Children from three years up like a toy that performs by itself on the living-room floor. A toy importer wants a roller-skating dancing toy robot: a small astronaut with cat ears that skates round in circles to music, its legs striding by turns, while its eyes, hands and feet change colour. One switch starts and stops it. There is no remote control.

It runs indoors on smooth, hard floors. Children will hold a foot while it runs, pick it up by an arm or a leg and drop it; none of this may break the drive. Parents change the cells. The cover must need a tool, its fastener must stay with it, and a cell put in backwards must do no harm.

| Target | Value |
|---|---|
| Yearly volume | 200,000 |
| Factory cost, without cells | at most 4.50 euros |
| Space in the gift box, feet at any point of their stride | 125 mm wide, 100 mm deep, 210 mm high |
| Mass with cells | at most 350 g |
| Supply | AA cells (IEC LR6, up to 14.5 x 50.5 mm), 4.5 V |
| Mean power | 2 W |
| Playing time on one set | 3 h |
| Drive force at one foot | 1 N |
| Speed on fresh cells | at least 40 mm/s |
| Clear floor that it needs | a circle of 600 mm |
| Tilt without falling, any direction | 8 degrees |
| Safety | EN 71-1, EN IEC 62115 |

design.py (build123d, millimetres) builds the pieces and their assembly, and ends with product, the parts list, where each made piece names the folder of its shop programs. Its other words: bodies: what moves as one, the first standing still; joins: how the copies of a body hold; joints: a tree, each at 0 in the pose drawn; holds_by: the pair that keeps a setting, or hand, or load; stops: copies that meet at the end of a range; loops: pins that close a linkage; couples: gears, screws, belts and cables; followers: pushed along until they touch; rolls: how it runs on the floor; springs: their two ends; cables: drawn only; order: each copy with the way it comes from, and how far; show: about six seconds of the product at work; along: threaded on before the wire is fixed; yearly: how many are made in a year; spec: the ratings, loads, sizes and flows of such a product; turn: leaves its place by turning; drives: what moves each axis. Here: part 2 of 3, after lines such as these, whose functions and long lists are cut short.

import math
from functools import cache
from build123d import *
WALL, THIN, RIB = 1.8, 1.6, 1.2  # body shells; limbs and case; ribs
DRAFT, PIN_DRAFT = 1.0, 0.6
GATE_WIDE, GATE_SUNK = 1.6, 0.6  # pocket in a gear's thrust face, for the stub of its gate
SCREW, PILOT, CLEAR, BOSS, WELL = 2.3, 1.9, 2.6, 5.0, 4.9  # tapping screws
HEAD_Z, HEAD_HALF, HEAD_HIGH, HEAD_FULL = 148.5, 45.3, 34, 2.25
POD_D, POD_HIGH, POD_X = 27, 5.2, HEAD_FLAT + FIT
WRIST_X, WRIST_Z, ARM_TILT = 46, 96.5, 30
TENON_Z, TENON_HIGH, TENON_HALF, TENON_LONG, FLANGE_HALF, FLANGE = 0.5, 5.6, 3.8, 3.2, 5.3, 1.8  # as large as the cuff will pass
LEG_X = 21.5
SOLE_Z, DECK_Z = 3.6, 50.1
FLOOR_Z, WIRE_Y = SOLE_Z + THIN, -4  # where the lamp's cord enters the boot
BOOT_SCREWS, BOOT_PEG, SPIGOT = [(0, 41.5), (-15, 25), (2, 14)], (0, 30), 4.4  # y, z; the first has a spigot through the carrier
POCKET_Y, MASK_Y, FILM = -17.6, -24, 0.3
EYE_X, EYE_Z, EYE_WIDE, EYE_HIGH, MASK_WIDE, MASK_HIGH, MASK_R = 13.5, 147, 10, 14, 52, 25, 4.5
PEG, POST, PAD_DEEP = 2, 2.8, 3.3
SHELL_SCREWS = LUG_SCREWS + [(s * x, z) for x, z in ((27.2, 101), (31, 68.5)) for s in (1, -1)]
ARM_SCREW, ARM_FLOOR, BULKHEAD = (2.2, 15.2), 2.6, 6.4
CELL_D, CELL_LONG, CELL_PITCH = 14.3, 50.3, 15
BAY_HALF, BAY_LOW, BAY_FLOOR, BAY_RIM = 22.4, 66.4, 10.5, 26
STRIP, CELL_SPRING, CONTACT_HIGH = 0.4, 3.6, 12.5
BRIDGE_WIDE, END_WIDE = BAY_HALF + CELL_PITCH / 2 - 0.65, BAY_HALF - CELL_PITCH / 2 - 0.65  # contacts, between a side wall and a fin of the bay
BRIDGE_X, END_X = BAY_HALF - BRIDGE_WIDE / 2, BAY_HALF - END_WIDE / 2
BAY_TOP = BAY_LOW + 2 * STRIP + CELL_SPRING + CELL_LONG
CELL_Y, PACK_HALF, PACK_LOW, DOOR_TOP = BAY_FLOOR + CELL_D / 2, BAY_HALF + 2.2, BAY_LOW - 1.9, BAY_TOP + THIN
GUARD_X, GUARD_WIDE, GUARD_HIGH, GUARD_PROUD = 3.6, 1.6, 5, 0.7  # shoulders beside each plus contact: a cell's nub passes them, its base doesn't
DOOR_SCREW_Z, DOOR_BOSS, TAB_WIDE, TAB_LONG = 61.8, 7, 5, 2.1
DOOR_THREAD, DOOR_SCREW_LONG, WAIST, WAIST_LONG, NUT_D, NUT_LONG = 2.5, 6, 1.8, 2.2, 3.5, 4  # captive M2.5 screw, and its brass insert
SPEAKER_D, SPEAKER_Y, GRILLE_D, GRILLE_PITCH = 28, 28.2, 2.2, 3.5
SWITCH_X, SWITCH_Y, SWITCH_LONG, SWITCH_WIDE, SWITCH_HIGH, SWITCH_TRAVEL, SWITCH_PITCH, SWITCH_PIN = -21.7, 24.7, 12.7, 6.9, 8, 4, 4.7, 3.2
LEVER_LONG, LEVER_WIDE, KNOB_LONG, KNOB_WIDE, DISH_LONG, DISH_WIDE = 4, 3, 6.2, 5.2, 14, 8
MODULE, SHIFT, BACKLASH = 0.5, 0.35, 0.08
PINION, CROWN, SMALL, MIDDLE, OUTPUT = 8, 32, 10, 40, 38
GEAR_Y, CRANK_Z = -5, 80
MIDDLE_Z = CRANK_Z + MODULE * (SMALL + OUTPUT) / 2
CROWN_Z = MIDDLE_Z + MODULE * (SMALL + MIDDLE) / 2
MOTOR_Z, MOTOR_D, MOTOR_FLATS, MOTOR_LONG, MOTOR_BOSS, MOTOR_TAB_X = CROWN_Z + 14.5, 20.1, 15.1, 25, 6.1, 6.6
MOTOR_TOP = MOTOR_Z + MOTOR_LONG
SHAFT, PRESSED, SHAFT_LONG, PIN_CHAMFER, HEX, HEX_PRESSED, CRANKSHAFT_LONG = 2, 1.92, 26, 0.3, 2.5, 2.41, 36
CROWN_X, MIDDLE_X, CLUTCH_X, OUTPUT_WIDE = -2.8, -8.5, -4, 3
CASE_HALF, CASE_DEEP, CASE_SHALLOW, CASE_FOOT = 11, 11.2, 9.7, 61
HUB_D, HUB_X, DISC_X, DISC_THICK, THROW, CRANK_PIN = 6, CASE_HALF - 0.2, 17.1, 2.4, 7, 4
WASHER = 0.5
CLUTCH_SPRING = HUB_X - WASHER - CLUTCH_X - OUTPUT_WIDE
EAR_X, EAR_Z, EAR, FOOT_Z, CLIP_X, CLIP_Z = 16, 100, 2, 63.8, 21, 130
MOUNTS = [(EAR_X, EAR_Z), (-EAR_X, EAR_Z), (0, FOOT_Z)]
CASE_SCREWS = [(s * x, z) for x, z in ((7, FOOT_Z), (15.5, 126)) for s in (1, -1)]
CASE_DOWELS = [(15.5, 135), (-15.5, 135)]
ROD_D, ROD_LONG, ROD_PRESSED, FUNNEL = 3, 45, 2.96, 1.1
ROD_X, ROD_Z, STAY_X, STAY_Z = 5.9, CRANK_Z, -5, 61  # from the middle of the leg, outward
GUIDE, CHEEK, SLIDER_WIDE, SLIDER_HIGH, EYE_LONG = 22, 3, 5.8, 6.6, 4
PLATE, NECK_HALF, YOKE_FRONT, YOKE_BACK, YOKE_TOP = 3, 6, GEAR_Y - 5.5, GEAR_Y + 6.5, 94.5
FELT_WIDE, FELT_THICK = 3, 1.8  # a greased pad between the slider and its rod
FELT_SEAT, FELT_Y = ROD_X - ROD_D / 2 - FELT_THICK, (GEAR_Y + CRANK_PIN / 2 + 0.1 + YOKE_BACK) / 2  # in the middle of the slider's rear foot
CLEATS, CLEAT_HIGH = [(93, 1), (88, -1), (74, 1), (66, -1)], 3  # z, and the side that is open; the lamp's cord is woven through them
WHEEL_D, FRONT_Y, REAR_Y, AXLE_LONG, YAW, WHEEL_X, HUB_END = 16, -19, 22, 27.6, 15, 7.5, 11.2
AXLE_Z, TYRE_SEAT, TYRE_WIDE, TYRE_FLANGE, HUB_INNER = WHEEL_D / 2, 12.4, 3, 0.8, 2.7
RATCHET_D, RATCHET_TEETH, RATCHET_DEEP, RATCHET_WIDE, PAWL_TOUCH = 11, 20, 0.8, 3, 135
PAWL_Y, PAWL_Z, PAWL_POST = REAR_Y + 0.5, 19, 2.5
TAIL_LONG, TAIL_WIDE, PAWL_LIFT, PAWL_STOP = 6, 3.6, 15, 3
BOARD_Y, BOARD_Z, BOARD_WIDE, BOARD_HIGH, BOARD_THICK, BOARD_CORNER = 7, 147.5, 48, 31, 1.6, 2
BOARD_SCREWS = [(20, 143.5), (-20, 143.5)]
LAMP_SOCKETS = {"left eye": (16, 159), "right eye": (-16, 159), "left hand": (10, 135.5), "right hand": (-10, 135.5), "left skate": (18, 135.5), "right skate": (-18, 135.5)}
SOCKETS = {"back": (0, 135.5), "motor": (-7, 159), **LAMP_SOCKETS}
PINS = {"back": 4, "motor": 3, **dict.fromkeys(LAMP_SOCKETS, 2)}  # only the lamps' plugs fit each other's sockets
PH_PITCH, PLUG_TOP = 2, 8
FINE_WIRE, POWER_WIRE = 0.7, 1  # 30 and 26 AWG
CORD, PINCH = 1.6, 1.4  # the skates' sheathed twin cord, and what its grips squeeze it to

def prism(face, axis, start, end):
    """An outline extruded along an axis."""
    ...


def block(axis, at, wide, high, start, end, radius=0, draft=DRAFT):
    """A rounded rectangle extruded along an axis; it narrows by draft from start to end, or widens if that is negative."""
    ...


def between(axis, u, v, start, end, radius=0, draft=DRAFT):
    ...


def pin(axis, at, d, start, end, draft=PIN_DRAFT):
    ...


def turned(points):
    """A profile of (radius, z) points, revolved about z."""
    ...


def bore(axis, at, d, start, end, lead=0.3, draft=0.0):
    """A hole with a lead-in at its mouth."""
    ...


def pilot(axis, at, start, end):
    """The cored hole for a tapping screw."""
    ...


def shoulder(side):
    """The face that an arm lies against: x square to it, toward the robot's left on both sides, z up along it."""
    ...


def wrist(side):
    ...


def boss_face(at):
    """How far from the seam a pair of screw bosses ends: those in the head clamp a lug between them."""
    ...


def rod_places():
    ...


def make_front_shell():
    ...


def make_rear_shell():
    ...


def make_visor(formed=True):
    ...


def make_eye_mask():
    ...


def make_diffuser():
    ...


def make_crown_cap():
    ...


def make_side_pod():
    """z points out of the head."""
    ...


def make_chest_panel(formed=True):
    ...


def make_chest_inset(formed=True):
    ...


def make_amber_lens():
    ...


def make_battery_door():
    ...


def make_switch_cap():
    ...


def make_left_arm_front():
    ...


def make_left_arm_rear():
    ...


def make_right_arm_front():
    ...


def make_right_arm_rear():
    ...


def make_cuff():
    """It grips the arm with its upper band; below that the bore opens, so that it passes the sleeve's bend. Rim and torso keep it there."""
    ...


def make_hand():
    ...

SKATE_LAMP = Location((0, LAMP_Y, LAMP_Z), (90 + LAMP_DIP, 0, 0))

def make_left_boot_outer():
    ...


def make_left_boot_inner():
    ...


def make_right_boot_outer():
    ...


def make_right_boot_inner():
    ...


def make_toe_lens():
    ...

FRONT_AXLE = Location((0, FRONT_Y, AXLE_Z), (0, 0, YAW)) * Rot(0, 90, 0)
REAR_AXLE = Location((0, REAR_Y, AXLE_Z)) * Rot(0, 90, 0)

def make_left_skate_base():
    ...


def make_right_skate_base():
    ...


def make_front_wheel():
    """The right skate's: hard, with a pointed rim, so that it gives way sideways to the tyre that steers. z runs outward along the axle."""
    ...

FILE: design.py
def make_rear_wheel():
    """The tyre lies in a groove between two flanges. The left skate's steer wheel is the same piece."""
    r, w, hub = TYRE_SEAT / 2, TYRE_WIDE / 2, HUB_END - WHEEL_X
    rim = [(2.2, 0.7), (r - 1.4, 0.7), (r - 1.3, w + 0.95), (r + TYRE_FLANGE - 0.3, w + 0.95), (r + TYRE_FLANGE, w + 0.65), (r + TYRE_FLANGE, w + 0.1), (r, w)]
    with BuildPart() as wheel:
        add(turned([(0, hub), (2.1, hub), *rim, *[(x, -z) for x, z in rim[::-1]], (2.1, -HUB_INNER), (0, -HUB_INNER)]))
        add(bore("z", (0, 0), PRESSED, -HUB_INNER, hub), mode=Mode.SUBTRACT)
    return wheel.part


def make_tyre():
    """Pointed like the hard wheel, and stretched over a flange into its groove."""
    r, w, seat = WHEEL_D / 2, TYRE_WIDE / 2, TYRE_SEAT / 2 - 0.15
    with BuildPart() as tyre:
        add(turned([(seat, -w), (r - 0.9, -w), (r, -0.5), (r, 0.5), (r - 0.9, w), (seat, w)]))
    return tyre.part


def polar(radius, degrees):
    return Vector(radius, 0).rotate(Axis.Z, degrees)


def make_ratchet():
    pitch = 360 / RATCHET_TEETH
    with BuildPart() as ratchet:
        with BuildSketch():
            Polygon(*[polar(RATCHET_D / 2 - low, k * pitch + a) for k in range(RATCHET_TEETH) for low, a in ((RATCHET_DEEP, 0), (0, 0.5), (0, 2.5))], align=None)
        extrude(amount=RATCHET_WIDE / 2, both=True)
        add(bore("z", (0, 0), PRESSED, -RATCHET_WIDE / 2, 3), mode=Mode.SUBTRACT)
    return ratchet.part


def make_pawl():
    """Seen along x, about its pivot; the weight of its tail swings the tip into the ratchet."""
    axle, root = Vector(REAR_Y - PAWL_Y, AXLE_Z - PAWL_Z), RATCHET_D / 2 - RATCHET_DEEP
    tip, heel = axle + polar(root + 0.1, PAWL_TOUCH - 0.7), axle + polar(root + 1.1, PAWL_TOUCH - 0.7)
    with BuildPart() as pawl:
        with BuildSketch():
            Circle(2.4)
            with Locations((-TAIL_LONG / 2, 0)):
                SlotCenterToCenter(TAIL_LONG, TAIL_WIDE)
            Polygon(tip, axle + polar(RATCHET_D / 2 + 0.15, PAWL_TOUCH - 17), (0.2, -2), (-2, 0.8), heel + Vector(0.4, 3), heel, align=None)
            Circle(PAWL_POST / 2 + 0.12, mode=Mode.SUBTRACT)
        extrude(amount=RATCHET_WIDE / 2 - 0.2, both=True)
    return pawl.part


CORD_Y = YOKE_FRONT - PINCH / 2


def cleat_grooves():
    return [between("z", (-side * PINCH / 2, side * PLATE), (YOKE_FRONT - PINCH, YOKE_FRONT), z - CLEAT_HIGH / 2 - 0.5, z + CLEAT_HIGH / 2 + 0.5, 0, 0) for z, side in CLEATS]


def slider_reliefs():
    """The slider stands off the yoke on two feet, and so clears the crank pin and the side of the cells' bay."""
    slot = CRANK_PIN / 2 + 0.1
    return [between("x", y, (ROD_Z - SLIDER_HIGH / 2, ROD_Z + SLIDER_HIGH / 2), 0, ROD_X - SLIDER_WIDE / 2, 0, 0)
            for y in ((-GUIDE / 2 - 1, YOKE_FRONT), (GEAR_Y - slot, GEAR_Y + slot), (YOKE_BACK, GUIDE / 2 + 1))]


def guide_bores():
    """Two bearings at the ends of the slider, and the upright slot of the lower eye, which takes side loads only."""
    bearings = [bore("y", (ROD_X, ROD_Z), ROD_D + 0.2, t * GUIDE / 2, t * (GUIDE / 2 - CHEEK - 0.2)) for t in (1, -1)]
    return [*bearings, block("y", (STAY_X, STAY_Z), ROD_D + 0.2, ROD_D + 1, EYE_LONG / 2, -EYE_LONG / 2, ROD_D / 2, 0)]


def make_left_leg_carrier():
    slot, foot, neck, g = CRANK_PIN / 2 + 0.1, BOOT_PEG[1] - 4, NECK_HALF, GUIDE / 2
    with BuildPart() as carrier:
        with BuildSketch(Plane.YZ) as plate:
            Polygon((-neck, foot), (neck, foot), (neck, STAY_Z - 1), (YOKE_BACK, STAY_Z + 3), (YOKE_BACK, YOKE_TOP - 5), (GEAR_Y, YOKE_TOP), (YOKE_FRONT, YOKE_TOP),
                    (YOKE_FRONT, STAY_Z + 3), (-neck, STAY_Z - 4), align=None)
            with Locations([(YOKE_FRONT, z) for z, _ in CLEATS]):
                Rectangle(PINCH + 1.1, CLEAT_HIGH, align=(Align.MAX, Align.CENTER))
            with Locations((GEAR_Y, CRANK_Z)):
                SlotCenterToCenter(2 * THROW + 1, 2 * slot, rotation=90, mode=Mode.SUBTRACT)
            for at, d in ((BOOT_SCREWS[0], SPIGOT), (BOOT_PEG, PAWL_POST)):
                with Locations(at):
                    Circle(d / 2 + 0.05, mode=Mode.SUBTRACT)
        extrude(plate.sketch, PLATE / 2, both=True)
        add(block("x", (0, ROD_Z), GUIDE, SLIDER_HIGH, PLATE / 2, ROD_X + SLIDER_WIDE / 2, 0, PIN_DRAFT))
        add(block("x", (0, STAY_Z), EYE_LONG, ROD_D + 4, 0, STAY_X - 3.2, 0, PIN_DRAFT))
        add(block("x", (0, ROD_Z), 2 * (g - CHEEK), ROD_D + 0.6, ROD_X - ROD_D / 2 - 0.3, 10, 0, -PIN_DRAFT), mode=Mode.SUBTRACT)  # holds the grease
        add(block("x", (FELT_Y, ROD_Z), FELT_WIDE, FELT_WIDE, FELT_SEAT, ROD_X, 0, -PIN_DRAFT), mode=Mode.SUBTRACT)  # holds the felt behind the rod
        add(slider_reliefs() + cleat_grooves() + guide_bores(), mode=Mode.SUBTRACT)
    return carrier.part


def make_right_leg_carrier():
    return mirror(make_left_leg_carrier(), Plane.YZ)


def steel_pin(long, d=SHAFT):
    with BuildPart() as rod:
        Cylinder(d / 2, long)
        chamfer(rod.edges().filter_by(GeomType.CIRCLE), PIN_CHAMFER)
    return rod.part


def make_axle():
    return steel_pin(AXLE_LONG)


def make_guide_rod():
    return steel_pin(ROD_LONG, ROD_D)


def make_gear_shaft():
    return steel_pin(SHAFT_LONG)


# ================================================================ gearbox; in each gear's own frame z is the robot's x, and x points down
def gear_outline(teeth, shift, turn=0.0, addendum=1.0):
    """Involute teeth of 20 degrees; the first stands at the angle turn."""
    pressure, pitch = math.radians(20), MODULE * teeth / 2
    base, root, tip = pitch * math.cos(pressure), pitch - MODULE * (1.25 - shift), pitch + MODULE * (addendum + shift)
    involute = lambda a: math.tan(a) - a
    half = lambda r: math.degrees((math.pi / 2 + 2 * shift * math.tan(pressure) - BACKLASH / MODULE / 2) / teeth + involute(pressure) - involute(math.acos(min(1, base / r))))
    start = max(base, root)
    radii = (start, (start + tip) / 2, tip)
    with BuildSketch() as outline:
        with BuildLine():
            for k in range(teeth):
                a, b = turn + 360 * k / teeth, turn + 360 * (k + 1) / teeth
                ThreePointArc([polar(r, a - half(r)) for r in radii])
                Line(polar(tip, a - half(tip)), polar(tip, a + half(tip)))
                ThreePointArc([polar(r, a + half(r)) for r in radii])
                floor = (start, root) if start > root else (root,)
                Polyline([polar(r, a + half(start)) for r in floor] + [polar(r, b - half(start)) for r in floor[::-1]])
        make_face()
    return outline.face()


def gate_pocket(face, way):
    """A notch across the end of a hub, which lies at face and looks along way; the gate's stub stays below the face that rubs."""
    return between("z", (0, HUB_D / 2), (-GATE_WIDE / 2, GATE_WIDE / 2), face, face - way * GATE_SUNK)


def make_pinion():
    with BuildPart() as pinion:
        extrude(gear_outline(PINION, SHIFT, 180 / PINION, 0.8), 5, dir=(0, 0, 1))
        add(bore("z", (0, 0), SHAFT - 0.04, 0, 5, 0.15), mode=Mode.SUBTRACT)  # a light fit on the motor's knurl, so that it doesn't split
    return pinion.part


def make_crown_gear():
    inner, outer, tip, back = MODULE * CROWN / 2 - 0.3, MODULE * CROWN / 2 + 1, CROWN_X + 1.05, CROWN_X - 1.5
    ends = [Wire.make_polygon([(r, -foot / 2, CROWN_X), (r, foot / 2, CROWN_X), (r, land / 2, tip), (r, -land / 2, tip)])
            for r, foot, land in ((inner, 0.92, 0.48), (outer - 0.1, 1.35, 0.4))]
    with BuildPart() as gear:
        add([pin("z", (0, 0), 2 * outer, CROWN_X, back, 0), pin("z", (0, 0), 4.6, CROWN_X, 0)])
        with PolarLocations(0, CROWN):
            add(Solid.make_loft(ends, ruled=True))
        extrude(Pos(0, 0, back) * gear_outline(SMALL, SHIFT), back - MIDDLE_X + 0.3, dir=(0, 0, -1))
        add(pin("z", (0, 0), 4, MIDDLE_X - 0.3, 0.4 - CASE_HALF))
        add(bore("z", (0, 0), SHAFT + 0.1, 0, -12), mode=Mode.SUBTRACT)  # runs loose on its shaft
        add(gate_pocket(0, 1), mode=Mode.SUBTRACT)
    return gear.part


def make_middle_gear():
    with BuildPart() as gear:
        extrude(Pos(0, 0, MIDDLE_X) * gear_outline(MIDDLE, -SHIFT, 180 / MIDDLE), 2.5, dir=(0, 0, 1))
        extrude(Pos(0, 0, MIDDLE_X + 2.5) * gear_outline(SMALL, SHIFT), 6, dir=(0, 0, 1))
        add(pin("z", (0, 0), 5, MIDDLE_X, 0.2 - CASE_HALF))
        add(bore("z", (0, 0), SHAFT + 0.1, 0.2 - CASE_HALF, 1), mode=Mode.SUBTRACT)  # runs loose on its shaft
        add(gate_pocket(0.2 - CASE_HALF, -1), mode=Mode.SUBTRACT)
    return gear.part


def clutch_teeth(outer):
    """Six ridges with flanks at 45 degrees."""
    ridge = Solid.extrude(Face(Wire.make_polygon([(2, -1.1, CLUTCH_X), (2, 1.1, CLUTCH_X), (2, 0.3, CLUTCH_X + 0.8), (2, -0.3, CLUTCH_X + 0.8)])), (outer - 2, 0, 0))
    return [ridge.rotate(Axis.Z, 60 * k) for k in range(6)]


def make_output_gear():
    with BuildPart() as gear:
        extrude(Pos(0, 0, CLUTCH_X) * gear_outline(OUTPUT, -SHIFT, 180 / OUTPUT, 1.08), OUTPUT_WIDE, dir=(0, 0, 1))
        add(clutch_teeth(5.6) + [pin("z", (0, 0), 5.35, -10, 10, 0)], mode=Mode.SUBTRACT)
    return gear.part


def hexagon(across, start, end):
    with BuildSketch() as outline:
        RegularPolygon(across / 2, 6, major_radius=False)
    return prism(outline.face(), "z", start, end)


def make_clutch_hub():
    with BuildPart() as hub:
        add(turned([(0, CLUTCH_X - 1.5), (5.5, CLUTCH_X - 1.5), (5.5, CLUTCH_X), (2.6, CLUTCH_X), (2.6, CLUTCH_X + OUTPUT_WIDE + 1), (2.4, 3), (0, 3)]))
        add(clutch_teeth(5.3))
        add([hexagon(HEX_PRESSED, -10, 10), bore("z", (0, 0), HEX_PRESSED - 0.05, 3, 2, 0.4)], mode=Mode.SUBTRACT)
    return hub.part


def make_crankshaft():
    with BuildPart() as shaft:
        add(hexagon(HEX, -CRANKSHAFT_LONG / 2, CRANKSHAFT_LONG / 2))
    return shaft.part


def make_crank():
    face, tip = DISC_X + DISC_THICK, LEG_X + PLATE / 2 + 0.6
    with BuildPart() as crank:
        add([pin("z", (0, 0), HUB_D, DISC_X, HUB_X, 0), pin("z", (0, 0), 2 * THROW + CRANK_PIN + 1, DISC_X, face), pin("z", (THROW, 0), CRANK_PIN, face, tip, 0)])
        chamfer(crank.edges().group_by(Axis.Z)[-1], 0.4)
        add([hexagon(HEX_PRESSED, 0, CRANKSHAFT_LONG / 2), bore("z", (0, 0), HEX_PRESSED - 0.05, HUB_X, HUB_X + 1, 0.4), pin("z", (THROW, 0), 1.6, DISC_X, tip - 1.5)],
            mode=Mode.SUBTRACT)
    return crank.part


def case_form(grow):
    """The front half of the gearbox's rooms, grown by grow; y = 0 is the plane of the shafts."""
    rooms = ((CASE_HALF, CRANK_Z - 10.9, CROWN_Z + 0.5, CASE_DEEP), (CASE_HALF - 0.3, CROWN_Z - 2, MOTOR_Z - THIN, CASE_SHALLOW),
             (MOTOR_D / 2 + 0.25, MOTOR_Z - 0.1, MOTOR_TOP + 0.2, MOTOR_FLATS / 2 + 0.05))
    return [between("y", (-half - grow, half + grow), (low - grow, top + grow), 0, -deep - grow, 0.6 + grow, PIN_DRAFT) for half, low, top, deep in rooms]


def case_bores():
    return [pin("x", (0, z), SHAFT, -SHAFT_LONG / 2 - 0.1, SHAFT_LONG / 2 + 0.1, 0) for z in (MIDDLE_Z, CROWN_Z)] + [
        pin("x", (0, CRANK_Z), HUB_D + 0.2, -DISC_X, DISC_X, 0), pin("z", (0, 0), MOTOR_BOSS + 0.1, MOTOR_Z - 3, MOTOR_TOP + 3, 0),
        *[block("z", (s * MOTOR_TAB_X, 0), 2.4, 3, MOTOR_TOP - 1, MOTOR_TOP + 3, 0, 0) for s in (1, -1)]]


def case_half(front):
    bosses = CASE_SCREWS if front else BOARD_SCREWS
    reach = -8.5 if front else GEAR_Y - BOARD_Y
    with BuildPart() as half:
        add([pin("x", (0, z), 5, -SHAFT_LONG / 2 - 1.4, SHAFT_LONG / 2 + 1.4, 0) for z in (MIDDLE_Z, CROWN_Z)] + [pin("x", (0, CRANK_Z), HUB_D + 3, 0.2 - DISC_X, DISC_X - 0.2, 0)])
        split(bisect_by=Plane.XZ, keep=Keep.TOP)
        add(case_form(1.5))
        add([between("y", (-10.2, 10.2), (CASE_FOOT, CRANK_Z - 11), 0, -EAR, 3), between("y", (-18.7, 18.7), (122.8, 140), 0, -EAR, 3)])  # flanges
        add(block("y", (0, CLIP_Z), 2 * CLIP_X + 4.4, 5.4, 0, -EAR, 1))
        add(block("y", (0, EAR_Z), 2 * EAR_X + 6.4, 6.4, 0, -EAR, 1.5) if front else between("y", (-23.2, 23.2), (136, MOTOR_TOP + 2.7), 0, -EAR, 3))
        add([pin("y", at, BOSS, reach, -1, -PIN_DRAFT) for at in bosses])
        add(case_form(0), mode=Mode.SUBTRACT)
        add(between("y", (0.15, 0.15 + RIB), (MIDDLE_Z - 3, CROWN_Z + 3), 0, -CASE_SHALLOW - 0.5, 0, -PIN_DRAFT))  # keeps the loose gears in mesh
        add(between("y", (0.15, 0.15 + RIB), (MIDDLE_Z - 3, CROWN_Z + 1), 0, -CASE_DEEP - 0.5, 0, -PIN_DRAFT))
        add(case_bores(), mode=Mode.SUBTRACT)
        for s in (1, -1):  # keyholes: a skate's cord snaps in from the side, and is gripped all round
            add([pin("y", (s * CLIP_X, CLIP_Z), PINCH, 1, -3, 0), block("y", (s * (CLIP_X + 2), CLIP_Z), 4, PINCH - 0.35, 1, -3, 0, 0)], mode=Mode.SUBTRACT)
        add(between("y", (-CASE_HALF - 0.5, CLUTCH_X - 1.75), (CRANK_Z - 4.8, CRANK_Z - 4.8 + RIB), 0, -CASE_DEEP - 0.5, 0, -PIN_DRAFT))  # backs the clutch hub against its spring
        add([pin("y", at, CLEAR, 1, -3, 0) for at in (MOUNTS if front else CASE_SCREWS)], mode=Mode.SUBTRACT)
        if front:
            add([pilot("y", at, 0, -9) for at in bosses] + [bore("y", at, PEG + 0.1, 0, -3) for at in CASE_DOWELS], mode=Mode.SUBTRACT)
        else:
            add(block("y", (0, FOOT_Z - 1), WELL + 0.2, WELL + 2.2, 1, -3, 2, 0), mode=Mode.SUBTRACT)  # room for the lowest mount screw
            add([pilot("y", at, reach, -1.4) for at in bosses], mode=Mode.SUBTRACT)
            add([pin("y", at, PEG, 0, 1.8, 2) for at in CASE_DOWELS])
    return half.part


def make_gearbox_front():
    return case_half(True)


def make_gearbox_rear():
    return mirror(case_half(False), Plane.XZ)


def coil(outer, wire, long):
    with BuildPart() as spring:
        add(turned([(outer / 2 - wire, 0), (outer / 2, 0), (outer / 2, long), (outer / 2 - wire, long)]))
    return spring.part


CLUTCH_COIL, CELL_COIL = (7, 0.6), (4.4, 0.45)  # outside, wire


def make_clutch_spring():
    return coil(*CLUTCH_COIL, CLUTCH_SPRING)


def make_cell_spring():
    return coil(*CELL_COIL, CELL_SPRING)


# ================================================================ electrics
TAG_WIDE, TAG_LONG, TAG_HOLE = 3.2, 4.4, 1.1


def contact_outline(wide, tag):
    """Corners (x, y, radius) of a cell contact, with a barb on each side and notches for the bay's shoulders; y = 0 is the floor of the bay."""
    w, gap, high = wide / 2 - 0.25, GUARD_WIDE / 2 + 0.5, GUARD_HIGH + 0.3
    notches = [GUARD_X] if tag else [CELL_PITCH / 2 - GUARD_X, CELL_PITCH / 2 + GUARD_X]
    right = [corner for x in notches for corner in ((x - gap, 0, 0.2), (x - gap, high, 0.3), (x + gap, high, 0.3), (x + gap, 0, 0.2))]
    right += [(w, 0, 0.4), (w, 3, 0), (w + 0.36, 5, 0), (w + 0.36, 5.6, 0), (w, 5.9, 0), (w, CONTACT_HIGH, 1)]
    right = [(TAG_WIDE / 2, -TAG_LONG, 0.8), (TAG_WIDE / 2, 0, 0)] * tag + right
    return right + [(-x, y, r) for x, y, r in right[::-1]]


def contact(wide, tag):
    corners = contact_outline(wide, tag)
    with BuildPart() as plate:
        with BuildSketch():
            with BuildLine():
                FilletPolyline([c[:2] for c in corners], radius=[c[2] for c in corners], close=True)
            make_face()
            if tag:
                with Locations((0, TAG_WIDE / 2 - TAG_LONG)):
                    Circle(TAG_HOLE / 2, mode=Mode.SUBTRACT)
        extrude(amount=STRIP, dir=(0, 0, 1))
    return plate.part


def make_bridge_contact():
    return contact(BRIDGE_WIDE, False)


def make_end_contact():
    return contact(END_WIDE, True)


def on_board(at):
    """From the robot's (x, z) to the board's own (x, y); its parts face the back."""
    return -at[0], at[1] - BOARD_Z


def make_control_board():
    with BuildPart() as board:
        with BuildSketch():
            RectangleRounded(BOARD_WIDE, BOARD_HIGH, BOARD_CORNER)
            with Locations([on_board(at) for at in BOARD_SCREWS]):
                Circle(2.7 / 2, mode=Mode.SUBTRACT)
            for name, at in SOCKETS.items():
                with Locations(on_board(at)):
                    with GridLocations(PH_PITCH, 0, PINS[name], 1):
                        Circle(0.75 / 2, mode=Mode.SUBTRACT)
        extrude(amount=BOARD_THICK)
    return board.part


# ================================================================ bought parts
def make_socket(pins=2):  # JST B2B-PH-K, B3B-PH-K, B4B-PH-K
    row = PH_PITCH * (pins - 1)
    with BuildPart() as socket:
        add([block("z", (0, 0.55), row + 3.9, 4.5, 0, 6, 0, 0)] + [pin("z", (k * PH_PITCH - row / 2, 0), 0.7, 0, -3.4, 0) for k in range(pins)])
        add([block("z", (0, 0.55), row + 2.8, 3.4, 1.2, 6, 0, 0), block("z", (0, -1.4), row - 0.9, 1, 2.5, 6, 0, 0)], mode=Mode.SUBTRACT)
    return socket.part


def make_plug(pins=2):  # JST PHR-2, PHR-3, PHR-4, keyed by its rib
    row = PH_PITCH * (pins - 1)
    with BuildPart() as plug:
        add([block("z", (0, 0.55), row + 2.84, 3.44, 1.2, 6.8, 0, 0), block("z", (0, 0.55), row + 3.8, 4.5, 6.8, PLUG_TOP, 0, 0),
             block("z", (0, -1.4), row - 1, 0.6, 2.7, 6.8, 0, 0)])
    return plug.part


def make_motor():
    with BuildPart() as motor:
        for less, start, end in ((0, 0, -20), (1, -20, -MOTOR_LONG)):  # steel can, plastic end cap
            with BuildSketch(Plane.XY.offset(start)):
                Circle((MOTOR_D - less) / 2)
                Rectangle(MOTOR_D + 1, MOTOR_FLATS - less, mode=Mode.INTERSECT)
            extrude(amount=end - start)
        fillet(motor.faces().sort_by(Axis.Z)[-1].edges(), 0.9)
        add([pin("z", (0, 0), MOTOR_BOSS, 1.6, -MOTOR_LONG - 1.5, 0)] + [block("z", (s * MOTOR_TAB_X, 0), 0.4, 2, -MOTOR_LONG, -MOTOR_LONG - 3, 0, 0) for s in (1, -1)])
        add(pin("z", (0, 0), SHAFT + 0.04, 2, -2.6, 0), mode=Mode.SUBTRACT)
    return motor.part


def make_motor_shaft():
    with BuildPart() as shaft:
        add(pin("z", (0, 0), SHAFT, -2.5, 9, 0))
        chamfer(shaft.edges().group_by(Axis.Z)[-1], 0.2)
    return shaft.part


def make_speaker():
    r = SPEAKER_D / 2
    with BuildPart() as speaker:
        add(turned([(0, -0.9), (3, -1.2), (4.9, -1.8), (r - 4.8, -0.4), (r - 2, -0.4), (r - 2, 0), (r, 0), (r, -1.1), (r - 2.3, -1.1), (r - 2.6, -3.1),
                    (6.75, -3.1), (6.75, -4.6), (6.3, -5), (0, -5)]))
        add(block("z", (0, -8.9), 5.1, 3.6, -3.1, -3.9, 0, 0))  # solder pads
    return speaker.part


def make_switch():
    with BuildPart() as switch:
        add(block("z", (0, 0), SWITCH_LONG, SWITCH_WIDE, 0, -SWITCH_HIGH, 0, 0))
        add([block("z", (k * SWITCH_PITCH, 0), 1.2, 0.4, -SWITCH_HIGH, -SWITCH_HIGH - SWITCH_PIN, 0, 0) for k in (-1, 0, 1)])
        add(block("z", (0, 0), LEVER_LONG + SWITCH_TRAVEL + 0.2, LEVER_WIDE + 0.2, 0, -1, 0, 0), mode=Mode.SUBTRACT)
    return switch.part


def make_switch_lever():
    with BuildPart() as lever:
        add(block("z", (0, 0), LEVER_LONG, LEVER_WIDE, -0.95, 4, 0, 0))
    return lever.part


def led(d, high):
    with BuildPart() as lamp:
        add(pin("z", (0, 0), d, 1, high, 0))
        fillet(lamp.edges().group_by(Axis.Z)[-1], d / 2 - 0.15)
        add([pin("z", (0, 0), d + 0.8, 0, 1, 0)] + [block("z", (s * 1.25, 0), 0.5, 0.5, 0, -4, 0, 0) for s in (1, -1)])
    return lamp.part


def make_eye_lamp():
    return led(5, 8.6)


def make_small_lamp():
    return led(3, 5.16)


def make_cell():
    r = CELL_D / 2
    with BuildPart() as cell:
        add(turned([(0, 0), (r - 0.4, 0), (r, 0.5), (r, 48.6), (r - 0.4, 49.1), (2.55, 49.1), (2.55, CELL_LONG), (0, CELL_LONG)]))
    return cell.part


def make_slide_felt():
    """Punched a little wider than its recess from 2 mm felt, and drawn as thin as the rod presses it."""
    with BuildPart() as felt:
        add(block("z", (0, 0), FELT_WIDE + 0.1, FELT_WIDE + 0.1, 0, FELT_THICK, 0, 0))
    return felt.part


def make_washer():
    with BuildPart() as washer:
        add(turned([(1.6, 0), (3.5, 0), (3.5, WASHER), (1.6, WASHER)]))
    return washer.part


def make_screw(long=8):
    with BuildPart() as screw:
        add(turned([(0, -long), (0.25, -long), (SCREW / 2, 1.84 - long), (SCREW / 2, 0), (2.2, 0), (2.2, 1.1), (1.45, 1.9), (0, 1.9)]))
        add([block("z", (0, 0), a, b, 1.9, 0.7, 0, 5) for a, b in ((2.4, 0.6), (0.6, 2.4))], mode=Mode.SUBTRACT)
    return screw.part


def make_door_screw():
    r = DOOR_THREAD / 2
    with BuildPart() as screw:
        add(turned([(0, -DOOR_SCREW_LONG), (r - 0.3, -DOOR_SCREW_LONG), (r, 0.3 - DOOR_SCREW_LONG), (r, -WAIST_LONG), (WAIST / 2, -WAIST_LONG), (WAIST / 2, 0),
                    (2.5, 0), (2.5, 0.9), (1.45, 2.1), (0, 2.1)]))
        add([block("z", (0, 0), a, b, 2.1, 0.9, 0, 5) for a, b in ((2.4, 0.6), (0.6, 2.4))], mode=Mode.SUBTRACT)
    return screw.part


def make_door_insert():
    with BuildPart() as insert:
        add(turned([(DOOR_THREAD / 2, 0), (NUT_D / 2, 0), (NUT_D / 2, -NUT_LONG), (DOOR_THREAD / 2, -NUT_LONG)]))
    return insert.part


# ================================================================ places
def facing(at, way, x_dir=None):
    """A piece's own z along way."""
    return Plane(at, x_dir=x_dir or ((0, 0, -1) if way[0] else (1, 0, 0)), z_dir=way).location


def gear_place(z, side=1):
    return facing((0, GEAR_Y, z), (side, 0, 0), (0, 0, -side))


def leg(side):
    return Location((side * LEG_X, 0, 0))


def wheel_place(side, axle):
    return leg(side) * axle * Rot(90 - 90 * side, 0, 0) * Pos(0, 0, WHEEL_X)


SIDES = (1, -1)  # the robot's left, then its right
LEFT, RIGHT, FORE, AFT, UP, DOWN = (1, 0, 0), (-1, 0, 0), (0, -1, 0), (0, 1, 0), (0, 0, 1), (0, 0, -1)
HOME, CASE = Location(), Location((0, GEAR_Y, 0))
MOTOR = facing((0, GEAR_Y, MOTOR_Z), DOWN)
BOARD = facing((0, BOARD_Y, BOARD_Z), AFT, RIGHT)
SWITCH = facing((SWITCH_X, SWITCH_Y, HEAD_Z), AFT, UP)
LOW_CELL, HIGH_CELL = BAY_LOW + STRIP + CELL_SPRING, BAY_TOP - STRIP - CELL_SPRING
CELL_SPRINGS = [(k * CELL_PITCH, CELL_Y, LOW_CELL - CELL_SPRING if k else HIGH_CELL) for k in (1, 0, -1)]


def socket_place(at):
    return BOARD * Pos(*on_board(at), BOARD_THICK)


if __name__ == "__main__":
    screw, long_screw, axle, rear_wheel, tyre = make_screw(), make_screw(10), make_axle(), make_rear_wheel(), make_tyre()
    pod, cuff, hand, lens = make_side_pod(), make_cuff(), make_hand(), make_toe_lens()
    ratchet, pawl, rod, gear_shaft, crank = make_ratchet(), make_pawl(), make_guide_rod(), make_gear_shaft(), make_crank()
    cell, cell_spring, bridge, end_contact = make_cell(), make_cell_spring(), make_bridge_contact(), make_end_contact()
    eye_lamp, small_lamp, socket, plug, felt = make_eye_lamp(), make_small_lamp(), make_socket(), make_plug(), make_slide_felt()
    assembly = Compound(children=[
        HOME * make_front_shell(),  # Front shell-1
        HOME * make_rear_shell(),  # Rear shell-1
        HOME * make_visor(),  # Visor-1
        HOME * make_eye_mask(),  # Eye mask-1
        facing((0, MASK_Y, EYE_Z), FORE) * make_diffuser(),  # Diffuser-1
        *[facing((s * EYE_X, POCKET_Y + THIN + 1, EYE_Z), FORE, UP) * eye_lamp for s in SIDES],  # Eye lamp
        HOME * make_crown_cap(),  # Crown cap-1
        *[facing((s * POD_X, 0, HEAD_Z), (s, 0, 0)) * pod for s in SIDES],  # Side pod
        HOME * make_chest_panel(),  # Chest panel-1
        HOME * make_chest_inset(),  # Chest inset-1
        HOME * make_amber_lens(),  # Amber lens-1
        wrist(1) * make_left_arm_front(),  # Left arm front-1
        wrist(1) * make_left_arm_rear(),  # Left arm rear-1
        wrist(-1) * make_right_arm_front(),  # Right arm front-1
        wrist(-1) * make_right_arm_rear(),  # Right arm rear-1
        *[wrist(s) * cuff for s in SIDES],  # Cuff
        *[wrist(s) * hand for s in SIDES],  # Hand
        *[wrist(s) * facing((0, 0, BULKHEAD + 1), DOWN, AFT) * small_lamp for s in SIDES],  # Hand lamp
        *[wrist(s) * facing((s * ARM_SCREW[0], ARM_FLOOR, ARM_SCREW[1]), AFT) * screw for s in SIDES],  # Arm screw
        CASE * make_gearbox_front(),  # Gearbox front-1
        CASE * make_gearbox_rear(),  # Gearbox rear-1
        MOTOR * make_motor(),  # Motor-1
        MOTOR * make_motor_shaft(),  # Motor shaft-1
        MOTOR * Pos(0, 0, 3.5) * make_pinion(),  # Pinion-1
        gear_place(CROWN_Z) * make_crown_gear(),  # Crown gear-1
        gear_place(MIDDLE_Z) * make_middle_gear(),  # Middle gear-1
        *[gear_place(z) * gear_shaft for z in (CROWN_Z, MIDDLE_Z)],  # Gear shaft
        gear_place(CRANK_Z) * make_crankshaft(),  # Crankshaft-1
        gear_place(CRANK_Z) * make_clutch_hub(),  # Clutch hub-1
        gear_place(CRANK_Z) * make_output_gear(),  # Output gear-1
        gear_place(CRANK_Z) * Pos(0, 0, CLUTCH_X + OUTPUT_WIDE) * make_clutch_spring(),  # Clutch spring-1
        gear_place(CRANK_Z) * Pos(0, 0, HUB_X - WASHER) * make_washer(),  # Clutch washer-1
        *[gear_place(CRANK_Z, s) * crank for s in SIDES],  # Crank
        *[facing((x, GEAR_Y + EAR, z), AFT) * screw for x, z in CASE_SCREWS],  # Case screw
        *[facing((x, GEAR_Y, z), AFT) * screw for x, z in MOUNTS],  # Mount screw
        *[facing((x, 0, z), FORE) * rod for x, z in rod_places()],  # Guide rod
        leg(1) * make_left_leg_carrier(),  # Left leg carrier-1
        leg(-1) * make_right_leg_carrier(),  # Right leg carrier-1
        *[leg(s) * facing((s * FELT_SEAT, FELT_Y, ROD_Z), (s, 0, 0)) * felt for s in SIDES],  # Slide felt
        leg(1) * make_left_boot_outer(),  # Left boot outer-1
        leg(1) * make_left_boot_inner(),  # Left boot inner-1
        leg(-1) * make_right_boot_outer(),  # Right boot outer-1
        leg(-1) * make_right_boot_inner(),  # Right boot inner-1
        *[leg(s) * facing((-s * (THIN + PLATE / 2 * (at == BOOT_SCREWS[0])), *at), (-s, 0, 0)) * screw for s in SIDES for at in BOOT_SCREWS],  # Boot screw
        leg(1) * make_left_skate_base(),  # Left skate base-1
        leg(-1) * make_right_skate_base(),  # Right skate base-1
        *[leg(s) * lens for s in SIDES],  # Toe lens
        *[leg(s) * SKATE_LAMP * small_lamp for s in SIDES],  # Skate lamp
        *[leg(s) * FRONT_AXLE * axle for s in SIDES],  # Front axle
        *[leg(s) * REAR_AXLE * axle for s in SIDES],  # Rear axle
        wheel_place(1, FRONT_AXLE) * rear_wheel,  # Steer wheel-1
        wheel_place(-1, FRONT_AXLE) * make_front_wheel(),  # Front wheel-1
        *[wheel_place(s, REAR_AXLE) * rear_wheel for s in SIDES],  # Rear wheel
        *[wheel_place(s, place) * tyre for s, place in ((1, REAR_AXLE), (-1, REAR_AXLE), (1, FRONT_AXLE))],  # Tyre
        *[leg(s) * facing((0, REAR_Y, AXLE_Z), LEFT, AFT) * Rot(0, 0, PAWL_TOUCH) * ratchet for s in SIDES],  # Ratchet
        *[leg(s) * facing((0, PAWL_Y, PAWL_Z), LEFT, AFT) * pawl for s in SIDES],  # Pawl
        BOARD * make_control_board(),  # Control board-1
        *[socket_place(at) * socket for at in LAMP_SOCKETS.values()],  # Socket
        *[socket_place(at) * plug for at in LAMP_SOCKETS.values()],  # Plug
        socket_place(SOCKETS["motor"]) * make_socket(PINS["motor"]),  # Three-way socket-1
        socket_place(SOCKETS["motor"]) * make_plug(PINS["motor"]),  # Three-way plug-1
        socket_place(SOCKETS["back"]) * make_socket(PINS["back"]),  # Four-way socket-1
        socket_place(SOCKETS["back"]) * make_plug(PINS["back"]),  # Four-way plug-1
        *[facing((x, BOARD_Y + BOARD_THICK, z), AFT) * screw for x, z in BOARD_SCREWS],  # Board screw

        facing((0, SPEAKER_Y, HEAD_Z), AFT, RIGHT) * make_speaker(),  # Speaker-1
        SWITCH * make_switch(),  # Switch-1
        SWITCH * Pos(-SWITCH_TRAVEL / 2, 0, 0) * make_switch_lever(),  # Switch lever-1
        SWITCH * Pos(-SWITCH_TRAVEL / 2, 0, 0.15) * make_switch_cap(),  # Switch cap-1
        *[Location((x, BAY_FLOOR, z)) * bridge for x, z in ((-BRIDGE_X, BAY_LOW), (BRIDGE_X, BAY_TOP - STRIP))],  # Bridge contact
        *[Location((x, BAY_FLOOR, z)) * end_contact for x, z in ((END_X, BAY_LOW), (-END_X, BAY_TOP - STRIP))],  # End contact
        *[Location(at) * cell_spring for at in CELL_SPRINGS],  # Cell spring
        *[facing((k * CELL_PITCH, CELL_Y, LOW_CELL if k else HIGH_CELL), UP if k else DOWN) * cell for k in (1, 0, -1)],  # Cell
        HOME * make_battery_door(),  # Battery door-1
        facing((0, BAY_RIM, DOOR_SCREW_Z), AFT) * make_door_insert(),  # Door insert-1
        facing((0, BAY_RIM + THIN, DOOR_SCREW_Z), AFT) * make_door_screw(),  # Door screw-1
        *[facing((x, boss_face((x, z)) + THIN, z), AFT) * long_screw for x, z in SHELL_SCREWS],  # Shell screw
    ])


# ================================================================ the product
def copies(name, *numbers):
    return [f"{name}-{n}" for n in numbers]


def made(material, finish, *names, **more):
    return {name: {"folder": name.lower().replace(" ", "_"), "material": material, "finish": finish, **more} for name in names}


def bought(what, *names, **more):
    return {name: {"bought": what, **more} for name in names}


def put(way, travel, *names):
    return {"put": list(names), "from": list(way), "travel": travel}


def hinge(name, on_body, at, axis, **more):
    return {"name": name, "type": "hinge", "on": on_body, "moves": name, "at": list(at), "axis": list(axis), **more}


HANDED = ((1, 1, "left"), (2, -1, "right"))  # copy number, side, name
FRONT_WAY = tuple(polar(1, YAW))
WHITE, GREY, SMOKE, NATURAL, BLACK = "#f4f4f4 plastic", "#9a9896 plastic", "#8c8787 plastic", "#ece8dc plastic", "black plastic"


def arm_steps(n, s, name):
    front, rear = f"{name.title()} arm front-1", f"{name.title()} arm rear-1"
    round_the_bend = [list(Vector(-s * inward, 0, up).rotate(Axis.Y, -s * ARM_TILT)) for inward, up in ((0, 4), (1, 6), (2.3, 6), (2, 15))]
    return [{"put": [front]}, put(AFT, 20, f"Hand-{n}"), put(AFT, 15, f"Hand lamp-{n}"), put(AFT, 20, rear), put(AFT, 15, f"Arm screw-{n}"),
            {"put": [f"Cuff-{n}"], "path": round_the_bend}]


def tyred(wheel, tyre, way):
    return [{"group": f"{wheel} with tyre", "steps": [{"put": [wheel]}, put(way, 8, tyre)]}, put(way, 15, f"@{wheel} with tyre")]


def leg_steps(n, s, name):
    outer, inner, inward = f"{name.title()} boot outer-1", f"{name.title()} boot inner-1", (-s, 0, 0)
    front = [{"put": [f"Front axle-{n}"]}, *(tyred("Steer wheel-1", "Tyre-3", FRONT_WAY) if s > 0 else [put(-Vector(FRONT_WAY), 15, "Front wheel-1")])]
    rear = [{"put": [f"Rear axle-{n}"]}, put(RIGHT, 20, f"Ratchet-{n}"), *tyred(f"Rear wheel-{n}", f"Tyre-{n}", (s, 0, 0))]
    return [{"put": [outer]}, put(inward, 15, f"Pawl-{n}"), put(inward, 20, f"Toe lens-{n}"), put(inward, 10, f"Skate lamp-{n}"),
            {"group": f"{name} truck", "steps": [{"put": [f"{name.title()} skate base-1"]},
                                                 {"group": f"{name} front wheel", "steps": front}, put(UP, 20, f"@{name} front wheel"),
                                                 {"group": f"{name} rear wheel", "steps": rear}, put(UP, 20, f"@{name} rear wheel")]},
            {"put": [f"@{name} truck"], "path": [[-s * 1.2, 0, 0], [0, 0, -25]]},
            {"group": f"{name} carrier", "steps": [{"put": [f"{name.title()} leg carrier-1"]}, put((s, 0, 0), 10, f"Slide felt-{n}")]},
            put(inward, 15, f"@{name} carrier"), put(inward, 25, inner), put(inward, 25, *copies("Boot screw", 3 * n - 2, 3 * n - 1, 3 * n))]


TRAIN_STEPS = [  # the gears are meshed in a nest, and lifted into the case together
    {"put": ["Crankshaft-1"]}, put(RIGHT, 25, "Clutch hub-1"), put(LEFT, 25, "Output gear-1"), put(LEFT, 25, "Clutch spring-1"),
    put(LEFT, 15, "Clutch washer-1"), put(LEFT, 12, "Crank-1"), put(RIGHT, 12, "Crank-2"),
    {"group": "middle", "steps": [{"put": ["Gear shaft-2"]}, put(RIGHT, 25, "Middle gear-1")]}, put(UP, 25, "@middle"),
    {"group": "crown", "steps": [{"put": ["Gear shaft-1"]}, put(RIGHT, 25, "Crown gear-1")]}, put(UP, 25, "@crown"),
    {"group": "motor", "steps": [{"put": ["Motor-1", "Motor shaft-1"]}, put(DOWN, 10, "Pinion-1")]}, put(UP, 15, "@motor")]
GEARBOX_STEPS = [{"put": ["Gearbox front-1"]}, {"group": "train", "steps": TRAIN_STEPS}, put(AFT, 25, "@train"),
                 put(AFT, 25, "Gearbox rear-1"), put(AFT, 15, *copies("Case screw", 1, 2, 3, 4))]
BACK_STEPS = [
    {"put": ["Rear shell-1"]}, put(AFT, 10, "Door insert-1"), put(FORE, 15, "Speaker-1"),
    {"group": "switch", "steps": [{"put": ["Switch-1", "Switch lever-1"]}, put(AFT, 8, "Switch cap-1")]}, put(FORE, 20, "@switch"),
    *[step for k, (plate, way) in enumerate((("End contact-1", UP), ("Bridge contact-2", DOWN), ("Bridge contact-1", UP)), 1)
      for step in ({"group": f"contact {k}", "steps": [{"put": [plate]}, put(way, 6, f"Cell spring-{k}")]}, put(AFT, 25, f"@contact {k}"))],
    put(AFT, 25, "End contact-2")]
CONNECTORS = [*((f"Socket-{k}", f"Plug-{k}") for k in range(1, len(LAMP_SOCKETS) + 1)), ("Three-way socket-1", "Three-way plug-1"), ("Four-way socket-1", "Four-way plug-1")]
ALL_SOCKETS, ALL_PLUGS = zip(*CONNECTORS)


def wire(d, colour, points, first, last):
    """A lead through points, each on the torso or as (body, point); it leaves its terminal toward first and meets the other toward last."""
    bodies, spots = zip(*[(p[0], Vector(p[1])) if isinstance(p, tuple) and len(p) == 2 else ("torso", Vector(p)) for p in points])
    ways = [Vector(first), *((b - a).normalized() + (c - b).normalized() for a, b, c in zip(spots, spots[1:], spots[2:])), Vector(last)]
    through = [[name, [round(v, 2) for v in p], [round(v, 2) for v in way.normalized()]] for name, p, way in zip(bodies, spots, ways)]
    return {"d": d, "finish": f"{colour} plastic", "through": through}


def plug_pin(name, number):
    x, z = SOCKETS[name]
    return Vector(x + (number - (PINS[name] + 1) / 2) * PH_PITCH, BOARD_Y + BOARD_THICK + PLUG_TOP, z)


def pair(d, plug, route, apart, ends, last, numbers=(1, 2)):
    """The red and the black lead from two pins of a plug to a load; they lie side by side along route."""
    return [wire(d, colour, [plug_pin(plug, number), *(Vector(p) + Vector(apart) * pole for p in route), ends(pole)], AFT, last)
            for number, pole, colour in zip(numbers, (1, -1), ("red", "black"))]


def skate_cord(s, name):
    """A sheathed twin cord with a short tail at each end. It bends only in the bow between the gearbox's keyhole and the carrier's top cleat,
    which is too short to sag to the crank; from there down it is fast to the leg."""
    on_leg = lambda x, y, z: (f"{name} leg", Vector(s * (LEG_X + x), y, z))
    bow = [(s * x, y, z) for x, y, z in ((CLIP_X, 15, CLIP_Z), (CLIP_X, GEAR_Y + EAR, CLIP_Z), (CLIP_X, GEAR_Y - EAR, CLIP_Z), (20.6, -10.8, 126.5), (17.5, -11.5, 118),
                                         (15, -13.8, 110.5), (20.6, -12.4, 103))]
    face = (PLATE + PINCH) / 2
    down = [*((0, CORD_Y, z + t * CLEAT_HIGH / 2) for z, _ in CLEATS for t in (1, -1)), (1.6, -10.3, 60.5), (2.4, -6, 56), (face, WIRE_Y, DECK_Z + 1),
            (face, WIRE_Y, DECK_Z - 3), (2.4, WIRE_Y, 40), (2.4, WIRE_Y, 30), (2.4, WIRE_Y + 1.5, 25.5)]
    sheath = [*bow, *(on_leg(*p) for p in down)]
    lamp = leg(s) * SKATE_LAMP
    tails = [wire(FINE_WIRE, colour, [sheath[-1], (f"{name} leg", Vector(s * LEG_X - 1.25 * pole + s * 0.8, -1.3, 22.9)), (f"{name} leg", (lamp * Pos(-1.25 * pole, 0, -4)).position)],
                  DOWN, lamp.z_axis.direction) for pole, colour in ((1, "red"), (-1, "black"))]
    return [*pair(FINE_WIRE, f"{name} skate", [(s * 19.3, 20, 132.3)], (-0.5, 0, 0), lambda pole: bow[0], FORE), wire(CORD, "grey", sheath, FORE, DOWN), *tails]


def lamp_leads(s, name):
    side = lambda *points: [(s * x, y, z) for x, y, z in points]
    in_arm = lambda x, y, z: (wrist(s) * Pos(s * x, y, z)).position
    tenon = [(shoulder(s) * Pos(s * x, 0, TENON_Z)).position for x in (-6, 0, 2)]
    to_hand = [*side((10.5, 20.4, 132.6), (12, 16.5, 129.8), (15.5, 7, 129), (18.5, 2, 120), (20.5, 0, 115.5)), *tenon, in_arm(-3.2, 0, 20.3), in_arm(-3.2, 0, 15)]
    return [
        *pair(FINE_WIRE, f"{name} eye", side((16, 20.4, 162.5), (15.5, 16, 166.5), (15, 6, 166.5), (14.5, -3, 161), (14, -6.5, 152)), (-0.4, 0, 0),
              lambda pole: (s * EYE_X, POCKET_Y + THIN + 5, EYE_Z + 1.25 * pole), FORE),
        *pair(FINE_WIRE, f"{name} hand", to_hand, (0, 0.3, 0.3), lambda pole: in_arm(0, 1.25 * pole, BULKHEAD + 5), in_arm(1, 0, -1) - in_arm(0, 0, 0)),
        *skate_cord(s, name)]


TAG_Y, SWITCH_PIN_Y = BAY_FLOOR + TAG_WIDE / 2 - TAG_LONG, SWITCH_Y - SWITCH_HIGH - SWITCH_PIN
# One rail: three AA cells, 4.5 V, 0.45 A running, 0.65 A while the clutch slips and 1.1 A at most. Its plus passes the 3 A slide switch, which is the only stop,
# then the four-way socket J1 (pins 1 and 2), polarity guard Q4 and a resettable fuse that holds 1.1 A and trips at 2.2 A.
# Motor: 0.25 A, 0.75 A at start, MOSFET Q1 with flyback diode, the outer pins of the three-way socket J2. Speaker: 0.1 A, 0.2 A peak, transistor Q2, J1 (pins 3 and 4).
# Six colour-changing lamps: 15 mA each, a resistor each and MOSFET Q3, the two-way sockets J3 to J8. There are no brakes, encoders or sensors to wire.
# The four leads from the rear shell lie in loops, so that their one plug goes in with the shell held off.
CABLES = [
    wire(POWER_WIRE, "red", [(-END_X, TAG_Y, BAY_TOP), (-17, 6.5, 125), (-23.5, 8, 129.3), (-26.5, 12, 137), (-25.5, 11.3, 145),
                             (SWITCH_X, SWITCH_PIN_Y, HEAD_Z)], UP, AFT),
    wire(POWER_WIRE, "red", [(SWITCH_X, SWITCH_PIN_Y, HEAD_Z + SWITCH_PITCH), (-18, 11.3, 153.2), (-10, 15.5, 153), (0, 16.5, 154), (11, 16.5, 152), (15, 16.5, 147),
                             (10, 16.5, 142), (0, 17, 144), (-9, 19, 147.5), (-13, 20.5, 144), (-8, 20.5, 140), (-3.5, 20.4, 137.5), plug_pin("back", 1)], FORE, FORE),
    wire(POWER_WIRE, "black", [*((END_X, TAG_Y, z) for z in (BAY_LOW + STRIP, CRANK_Z, 95)), (14.5, TAG_Y, 119), (12, 6, 126), (7, 9, 129.6), (-3, 10.5, 129.4),
                               (-7.5, 14, 129.4), (-4, 18, 129.6), (-1, 20.4, 132.3), plug_pin("back", 2)], UP, FORE),
    *pair(POWER_WIRE, "motor", [(-7, 20.4, 162.5), (-7, 16, 166.3), (-7, 6, 166.3), (-4, -2, 161)], (-0.55, 0, 0),
          lambda pole: (-pole * MOTOR_TAB_X, GEAR_Y, MOTOR_TOP + 3), DOWN, (1, 3)),
    *pair(FINE_WIRE, "back", [(4, 20.3, 137.8), (14, 19, 140.3), (21, 15.5, 145), (22, 15.5, 153), (16, 20, 154.5), (12, 20.6, 147), (7, 20.8, 141.5), (1.5, 21, 139.8)],
          (0, 0.25, 0.3), lambda pole: (1.4 * pole, SPEAKER_Y - 3.9, HEAD_Z - 8.9), AFT, (3, 4)),
    *lamp_leads(1, "left"), *lamp_leads(-1, "right")]

product = {
    "name": "Roller-skating dancing toy robot",
    "yearly": 200000,
    "pieces": {
        **made("ABS", WHITE, "Front shell", "Rear shell", "Battery door", "Left arm front", "Left arm rear", "Right arm front", "Right arm rear"),
        **made("ABS", "white plastic", "Chest inset", set=True),
        **made("ABS", GREY, "Chest panel", set=True),
        **made("ABS", GREY, "Crown cap", "Side pod", "Cuff", "Switch cap", "Left skate base", "Right skate base"),
        **made("PC", SMOKE, "Left boot outer", "Left boot inner", "Right boot outer", "Right boot inner"),
        **made("ABS", BLACK, "Eye mask", "Gearbox front", "Gearbox rear"),
        **made("PC", "#262626 plastic", "Visor", set=True),
        **made("PC", "#b4d8b4 plastic", "Hand"),
        **made("PC", "#566462 plastic", "Toe lens"),
        **made("PC", "#a04a28 plastic", "Amber lens"),
        **made("PET", "clear", "Diffuser"),
        **made("acetal (POM)", NATURAL, "Pinion", "Crown gear", "Middle gear", "Output gear", "Clutch hub", "Crank", "Left leg carrier", "Right leg carrier", "Ratchet", "Pawl"),
        **made("PP", GREY, "Front wheel"),
        **made("PP", GREY, "Rear wheel", "Steer wheel", folder="rear_wheel"),
        **made("TPE", "dark grey rubber", "Tyre"),
        **made("cold-heading steel C10C", "nickel", "Gear shaft", "Guide rod"),
        **made("cold-heading steel C10C", "nickel", "Front axle", "Rear axle", folder="axle"),
        **made("steel C45", "nickel", "Crankshaft"),
        **made("brass C260", "nickel", "Bridge contact", "End contact"),
        **made("stainless steel 304", "steel", "Clutch spring"),
        **made("spring steel", "nickel", "Cell spring"),
        **made("FR4", "green", "Control board"),
        **bought("small brushed DC motor 130, 6 V, 12500 rpm, knurled shaft", "Motor", material="steel", finish="zinc steel", grams=16.6),
        **bought("small brushed DC motor 130, 6 V, 12500 rpm, knurled shaft", "Motor shaft", material="steel", finish="steel", grams=0.27),
        **bought("film-cone toy speaker 28 mm, 8 ohm, 0.25 W", "Speaker", material="zinc steel", finish="zinc steel", grams=5.5),
        **bought("slide switch SPDT, 12.7 x 6.9, 4 mm travel, lever 4, 3 A", "Switch", material="zinc steel", finish="zinc steel", grams=1.54),
        **bought("slide switch SPDT, 12.7 x 6.9, 4 mm travel, lever 4, 3 A", "Switch lever", material="pom", finish=BLACK, grams=0.3),
        **bought("LED 5 colour-changing, 3 V 20 mA", "Eye lamp", material="epoxy", finish="clear", grams=0.3),
        **bought("LED 3 colour-changing, 3 V 20 mA", "Hand lamp", "Skate lamp", material="epoxy", finish="clear", grams=0.15),
        **bought("JST PH socket B2B-PH-K, 2 pins, 2 A", "Socket", material="PA6", finish="white plastic", grams=0.13),
        **bought("JST PH plug PHR-2, 2 pins, 2 A", "Plug", material="PA6", finish="white plastic", grams=0.1),
        **bought("JST PH socket B3B-PH-K, 3 pins, 2 A", "Three-way socket", material="PA6", finish="white plastic", grams=0.18),
        **bought("JST PH plug PHR-3, 3 pins, 2 A", "Three-way plug", material="PA6", finish="white plastic", grams=0.14),
        **bought("JST PH socket B4B-PH-K, 4 pins, 2 A", "Four-way socket", material="PA6", finish="white plastic", grams=0.23),
        **bought("JST PH plug PHR-4, 4 pins, 2 A", "Four-way plug", material="PA6", finish="white plastic", grams=0.18),
        **bought("CELL AA", "Cell", grams=23),  # alkaline
        **bought("ISO7089 M3", "Clutch washer"),
        **bought("wool felt pad 3.1 x 3.1 x 2, greased", "Slide felt", material="wool felt", finish=NATURAL, grams=0.02),
        **bought("INSERT M2.5x4", "Door insert"),
        **bought("captive pan head screw M2.5x6 with waisted shank", "Door screw", material="steel", finish="zinc steel", grams=0.4,
                 threads=[{"male": True, "d": DOOR_THREAD, "pitch": 0.45, "from": [0, 0, -WAIST_LONG], "to": [0, 0, -DOOR_SCREW_LONG]}]),
        **bought("TAPPING 2.3x10", "Shell screw"),
        **bought("TAPPING 2.3x8", "Arm screw", "Boot screw", "Case screw", "Mount screw", "Board screw")},
    "bodies": {
        "torso": ["Front shell-1"],
        "rotor": ["Motor shaft-1", "Pinion-1"],
        "crown gear": ["Crown gear-1"],
        "middle gear": ["Middle gear-1"],
        "crank": ["Crankshaft-1", "Clutch hub-1", "Output gear-1", "Clutch spring-1", "Clutch washer-1", "Crank-1", "Crank-2"],
        **{f"{name} leg": [*(f"{name.title()} {piece}-1" for piece in ("boot outer", "boot inner", "leg carrier", "skate base")), f"Slide felt-{n}", f"Toe lens-{n}", f"Skate lamp-{n}",
                           *copies("Boot screw", 3 * n - 2, 3 * n - 1, 3 * n)] for n, s, name in HANDED},
        "left front wheel": ["Front axle-1", "Steer wheel-1", "Tyre-3"],
        "right front wheel": ["Front axle-2", "Front wheel-1"],
        **{f"{name} rear wheel": [f"Rear axle-{n}", f"Ratchet-{n}", f"Rear wheel-{n}", f"Tyre-{n}"] for n, s, name in HANDED},
        **{f"{name} pawl": [f"Pawl-{n}"] for n, s, name in HANDED},
        "switch": ["Switch lever-1", "Switch cap-1"]},
    "joins": [
        *[[trim, "Front shell-1", "stake"] for trim in ("Visor-1", "Chest panel-1", "Chest inset-1")],
        ["Amber lens-1", "Chest panel-1", "press"], ["Speaker-1", "Rear shell-1", "glue"], ["Switch-1", "Rear shell-1", "glue"], ["Switch cap-1", "Switch lever-1", "press"],
        ["Door insert-1", "Rear shell-1", "press"],  # set in hot
        ["Pinion-1", "Motor shaft-1", "press"], *[[rod, "Front shell-1", "press"] for rod in copies("Guide rod", 1, 2, 3, 4)],
        ["Steer wheel-1", "Front axle-1", "press"], ["Tyre-3", "Steer wheel-1", "press"], ["Front wheel-1", "Front axle-2", "press"],
        # The hexagon carries the torque. Should the spring make these creep along it, the hub meets a rib and the washer the wall of the case, before a crank meets a carrier.
        *[[piece, "Crankshaft-1", "press"] for piece in ("Clutch hub-1", "Crank-1", "Crank-2")],
        *[join for n, s, name in HANDED for join in (
            [f"Eye lamp-{n}", "Eye mask-1", "glue"], [f"Skate lamp-{n}", f"{name.title()} boot outer-1", "glue"], [f"Hand lamp-{n}", f"{name.title()} arm front-1", "glue"],
            [f"Cuff-{n}", f"{name.title()} arm front-1", "press"], [f"Ratchet-{n}", f"Rear axle-{n}", "press"],
            [f"Slide felt-{n}", f"{name.title()} leg carrier-1", "press"],
            [f"Rear wheel-{n}", f"Rear axle-{n}", "press"], [f"Tyre-{n}", f"Rear wheel-{n}", "press"])],
        ["Cell spring-1", "End contact-1", "solder"], ["Cell spring-2", "Bridge contact-2", "solder"], ["Cell spring-3", "Bridge contact-1", "solder"],
        *[join for socket, plug in CONNECTORS for join in ([socket, "Control board-1", "solder"], [plug, socket, "press"])]],
    "joints": [
        hinge("crank", "torso", (0, GEAR_Y, CRANK_Z), LEFT), hinge("middle gear", "torso", (0, GEAR_Y, MIDDLE_Z), LEFT),
        hinge("crown gear", "torso", (0, GEAR_Y, CROWN_Z), LEFT), hinge("rotor", "torso", (0, GEAR_Y, MOTOR_Z), UP),
        *[joint for n, s, name in HANDED for joint in (
            {"name": f"{name} leg", "type": "slide", "on": "torso", "moves": f"{name} leg", "at": [s * (LEG_X + ROD_X), 0, ROD_Z], "axis": AFT, "range": [-THROW, THROW]},
            hinge(f"{name} front wheel", f"{name} leg", (s * LEG_X, FRONT_Y, AXLE_Z), FRONT_WAY),
            hinge(f"{name} rear wheel", f"{name} leg", (s * LEG_X, REAR_Y, AXLE_Z), LEFT),
            hinge(f"{name} pawl", f"{name} leg", (s * LEG_X, PAWL_Y, PAWL_Z), LEFT, range=[-PAWL_LIFT, 1]))],
        {"name": "switch", "type": "slide", "on": "torso", "moves": "switch", "at": [SWITCH_X, SWITCH_Y, HEAD_Z], "axis": UP, "range": [0, SWITCH_TRAVEL],
         "holds_by": ["Switch-1", "Switch lever-1"]}],
    "stops": [{"joint": f"{name} pawl", "at": -PAWL_LIFT, "between": [f"Pawl-{n}", f"{name.title()} boot outer-1"]} for n, s, name in HANDED],
    "loops": [{"type": "slot", "between": [f"{name} leg", "crank"], "at": [s * LEG_X, GEAR_Y, CRANK_Z - s * THROW], "axis": LEFT, "along": UP}
              for n, s, name in HANDED],
    "couples": [
        {"follows": "middle gear", "drive": "crank", "ratio": -OUTPUT / SMALL, "between": ["Middle gear-1", "Output gear-1"]},
        {"follows": "crown gear", "drive": "middle gear", "ratio": -MIDDLE / SMALL, "between": ["Crown gear-1", "Middle gear-1"]},
        {"follows": "rotor", "drive": "crown gear", "ratio": CROWN / PINION, "between": ["Pinion-1", "Crown gear-1"]}],
    "followers": [{"joint": f"{name} pawl", "between": [f"Pawl-{n}", f"Ratchet-{n}"], "toward": 1} for n, s, name in HANDED],
    "drives": [{"joint": "crank", "by": ["Motor-1", "Motor shaft-1"], "rated": 0.026, "peak": 0.045, "speed": 738}],  # the clutch slips at the peak
    "rolls": {"along": FORE, "wheels": [["left front wheel", "Tyre-3"], ["left rear wheel", "Tyre-1"], ["right front wheel", "Front wheel-1"], ["right rear wheel", "Tyre-2"]]},
    "springs": [{"copy": "Clutch spring-1", "from": ["crank", [CLUTCH_X + OUTPUT_WIDE, GEAR_Y, CRANK_Z]], "to": ["crank", [HUB_X - WASHER, GEAR_Y, CRANK_Z]]},
                *[{"copy": f"Cell spring-{k}", "from": ["torso", [x, y, z]], "to": ["torso", [x, y, z + CELL_SPRING]]}
                  for k, (x, y, z) in enumerate(CELL_SPRINGS, 1)]],
    "cables": CABLES,
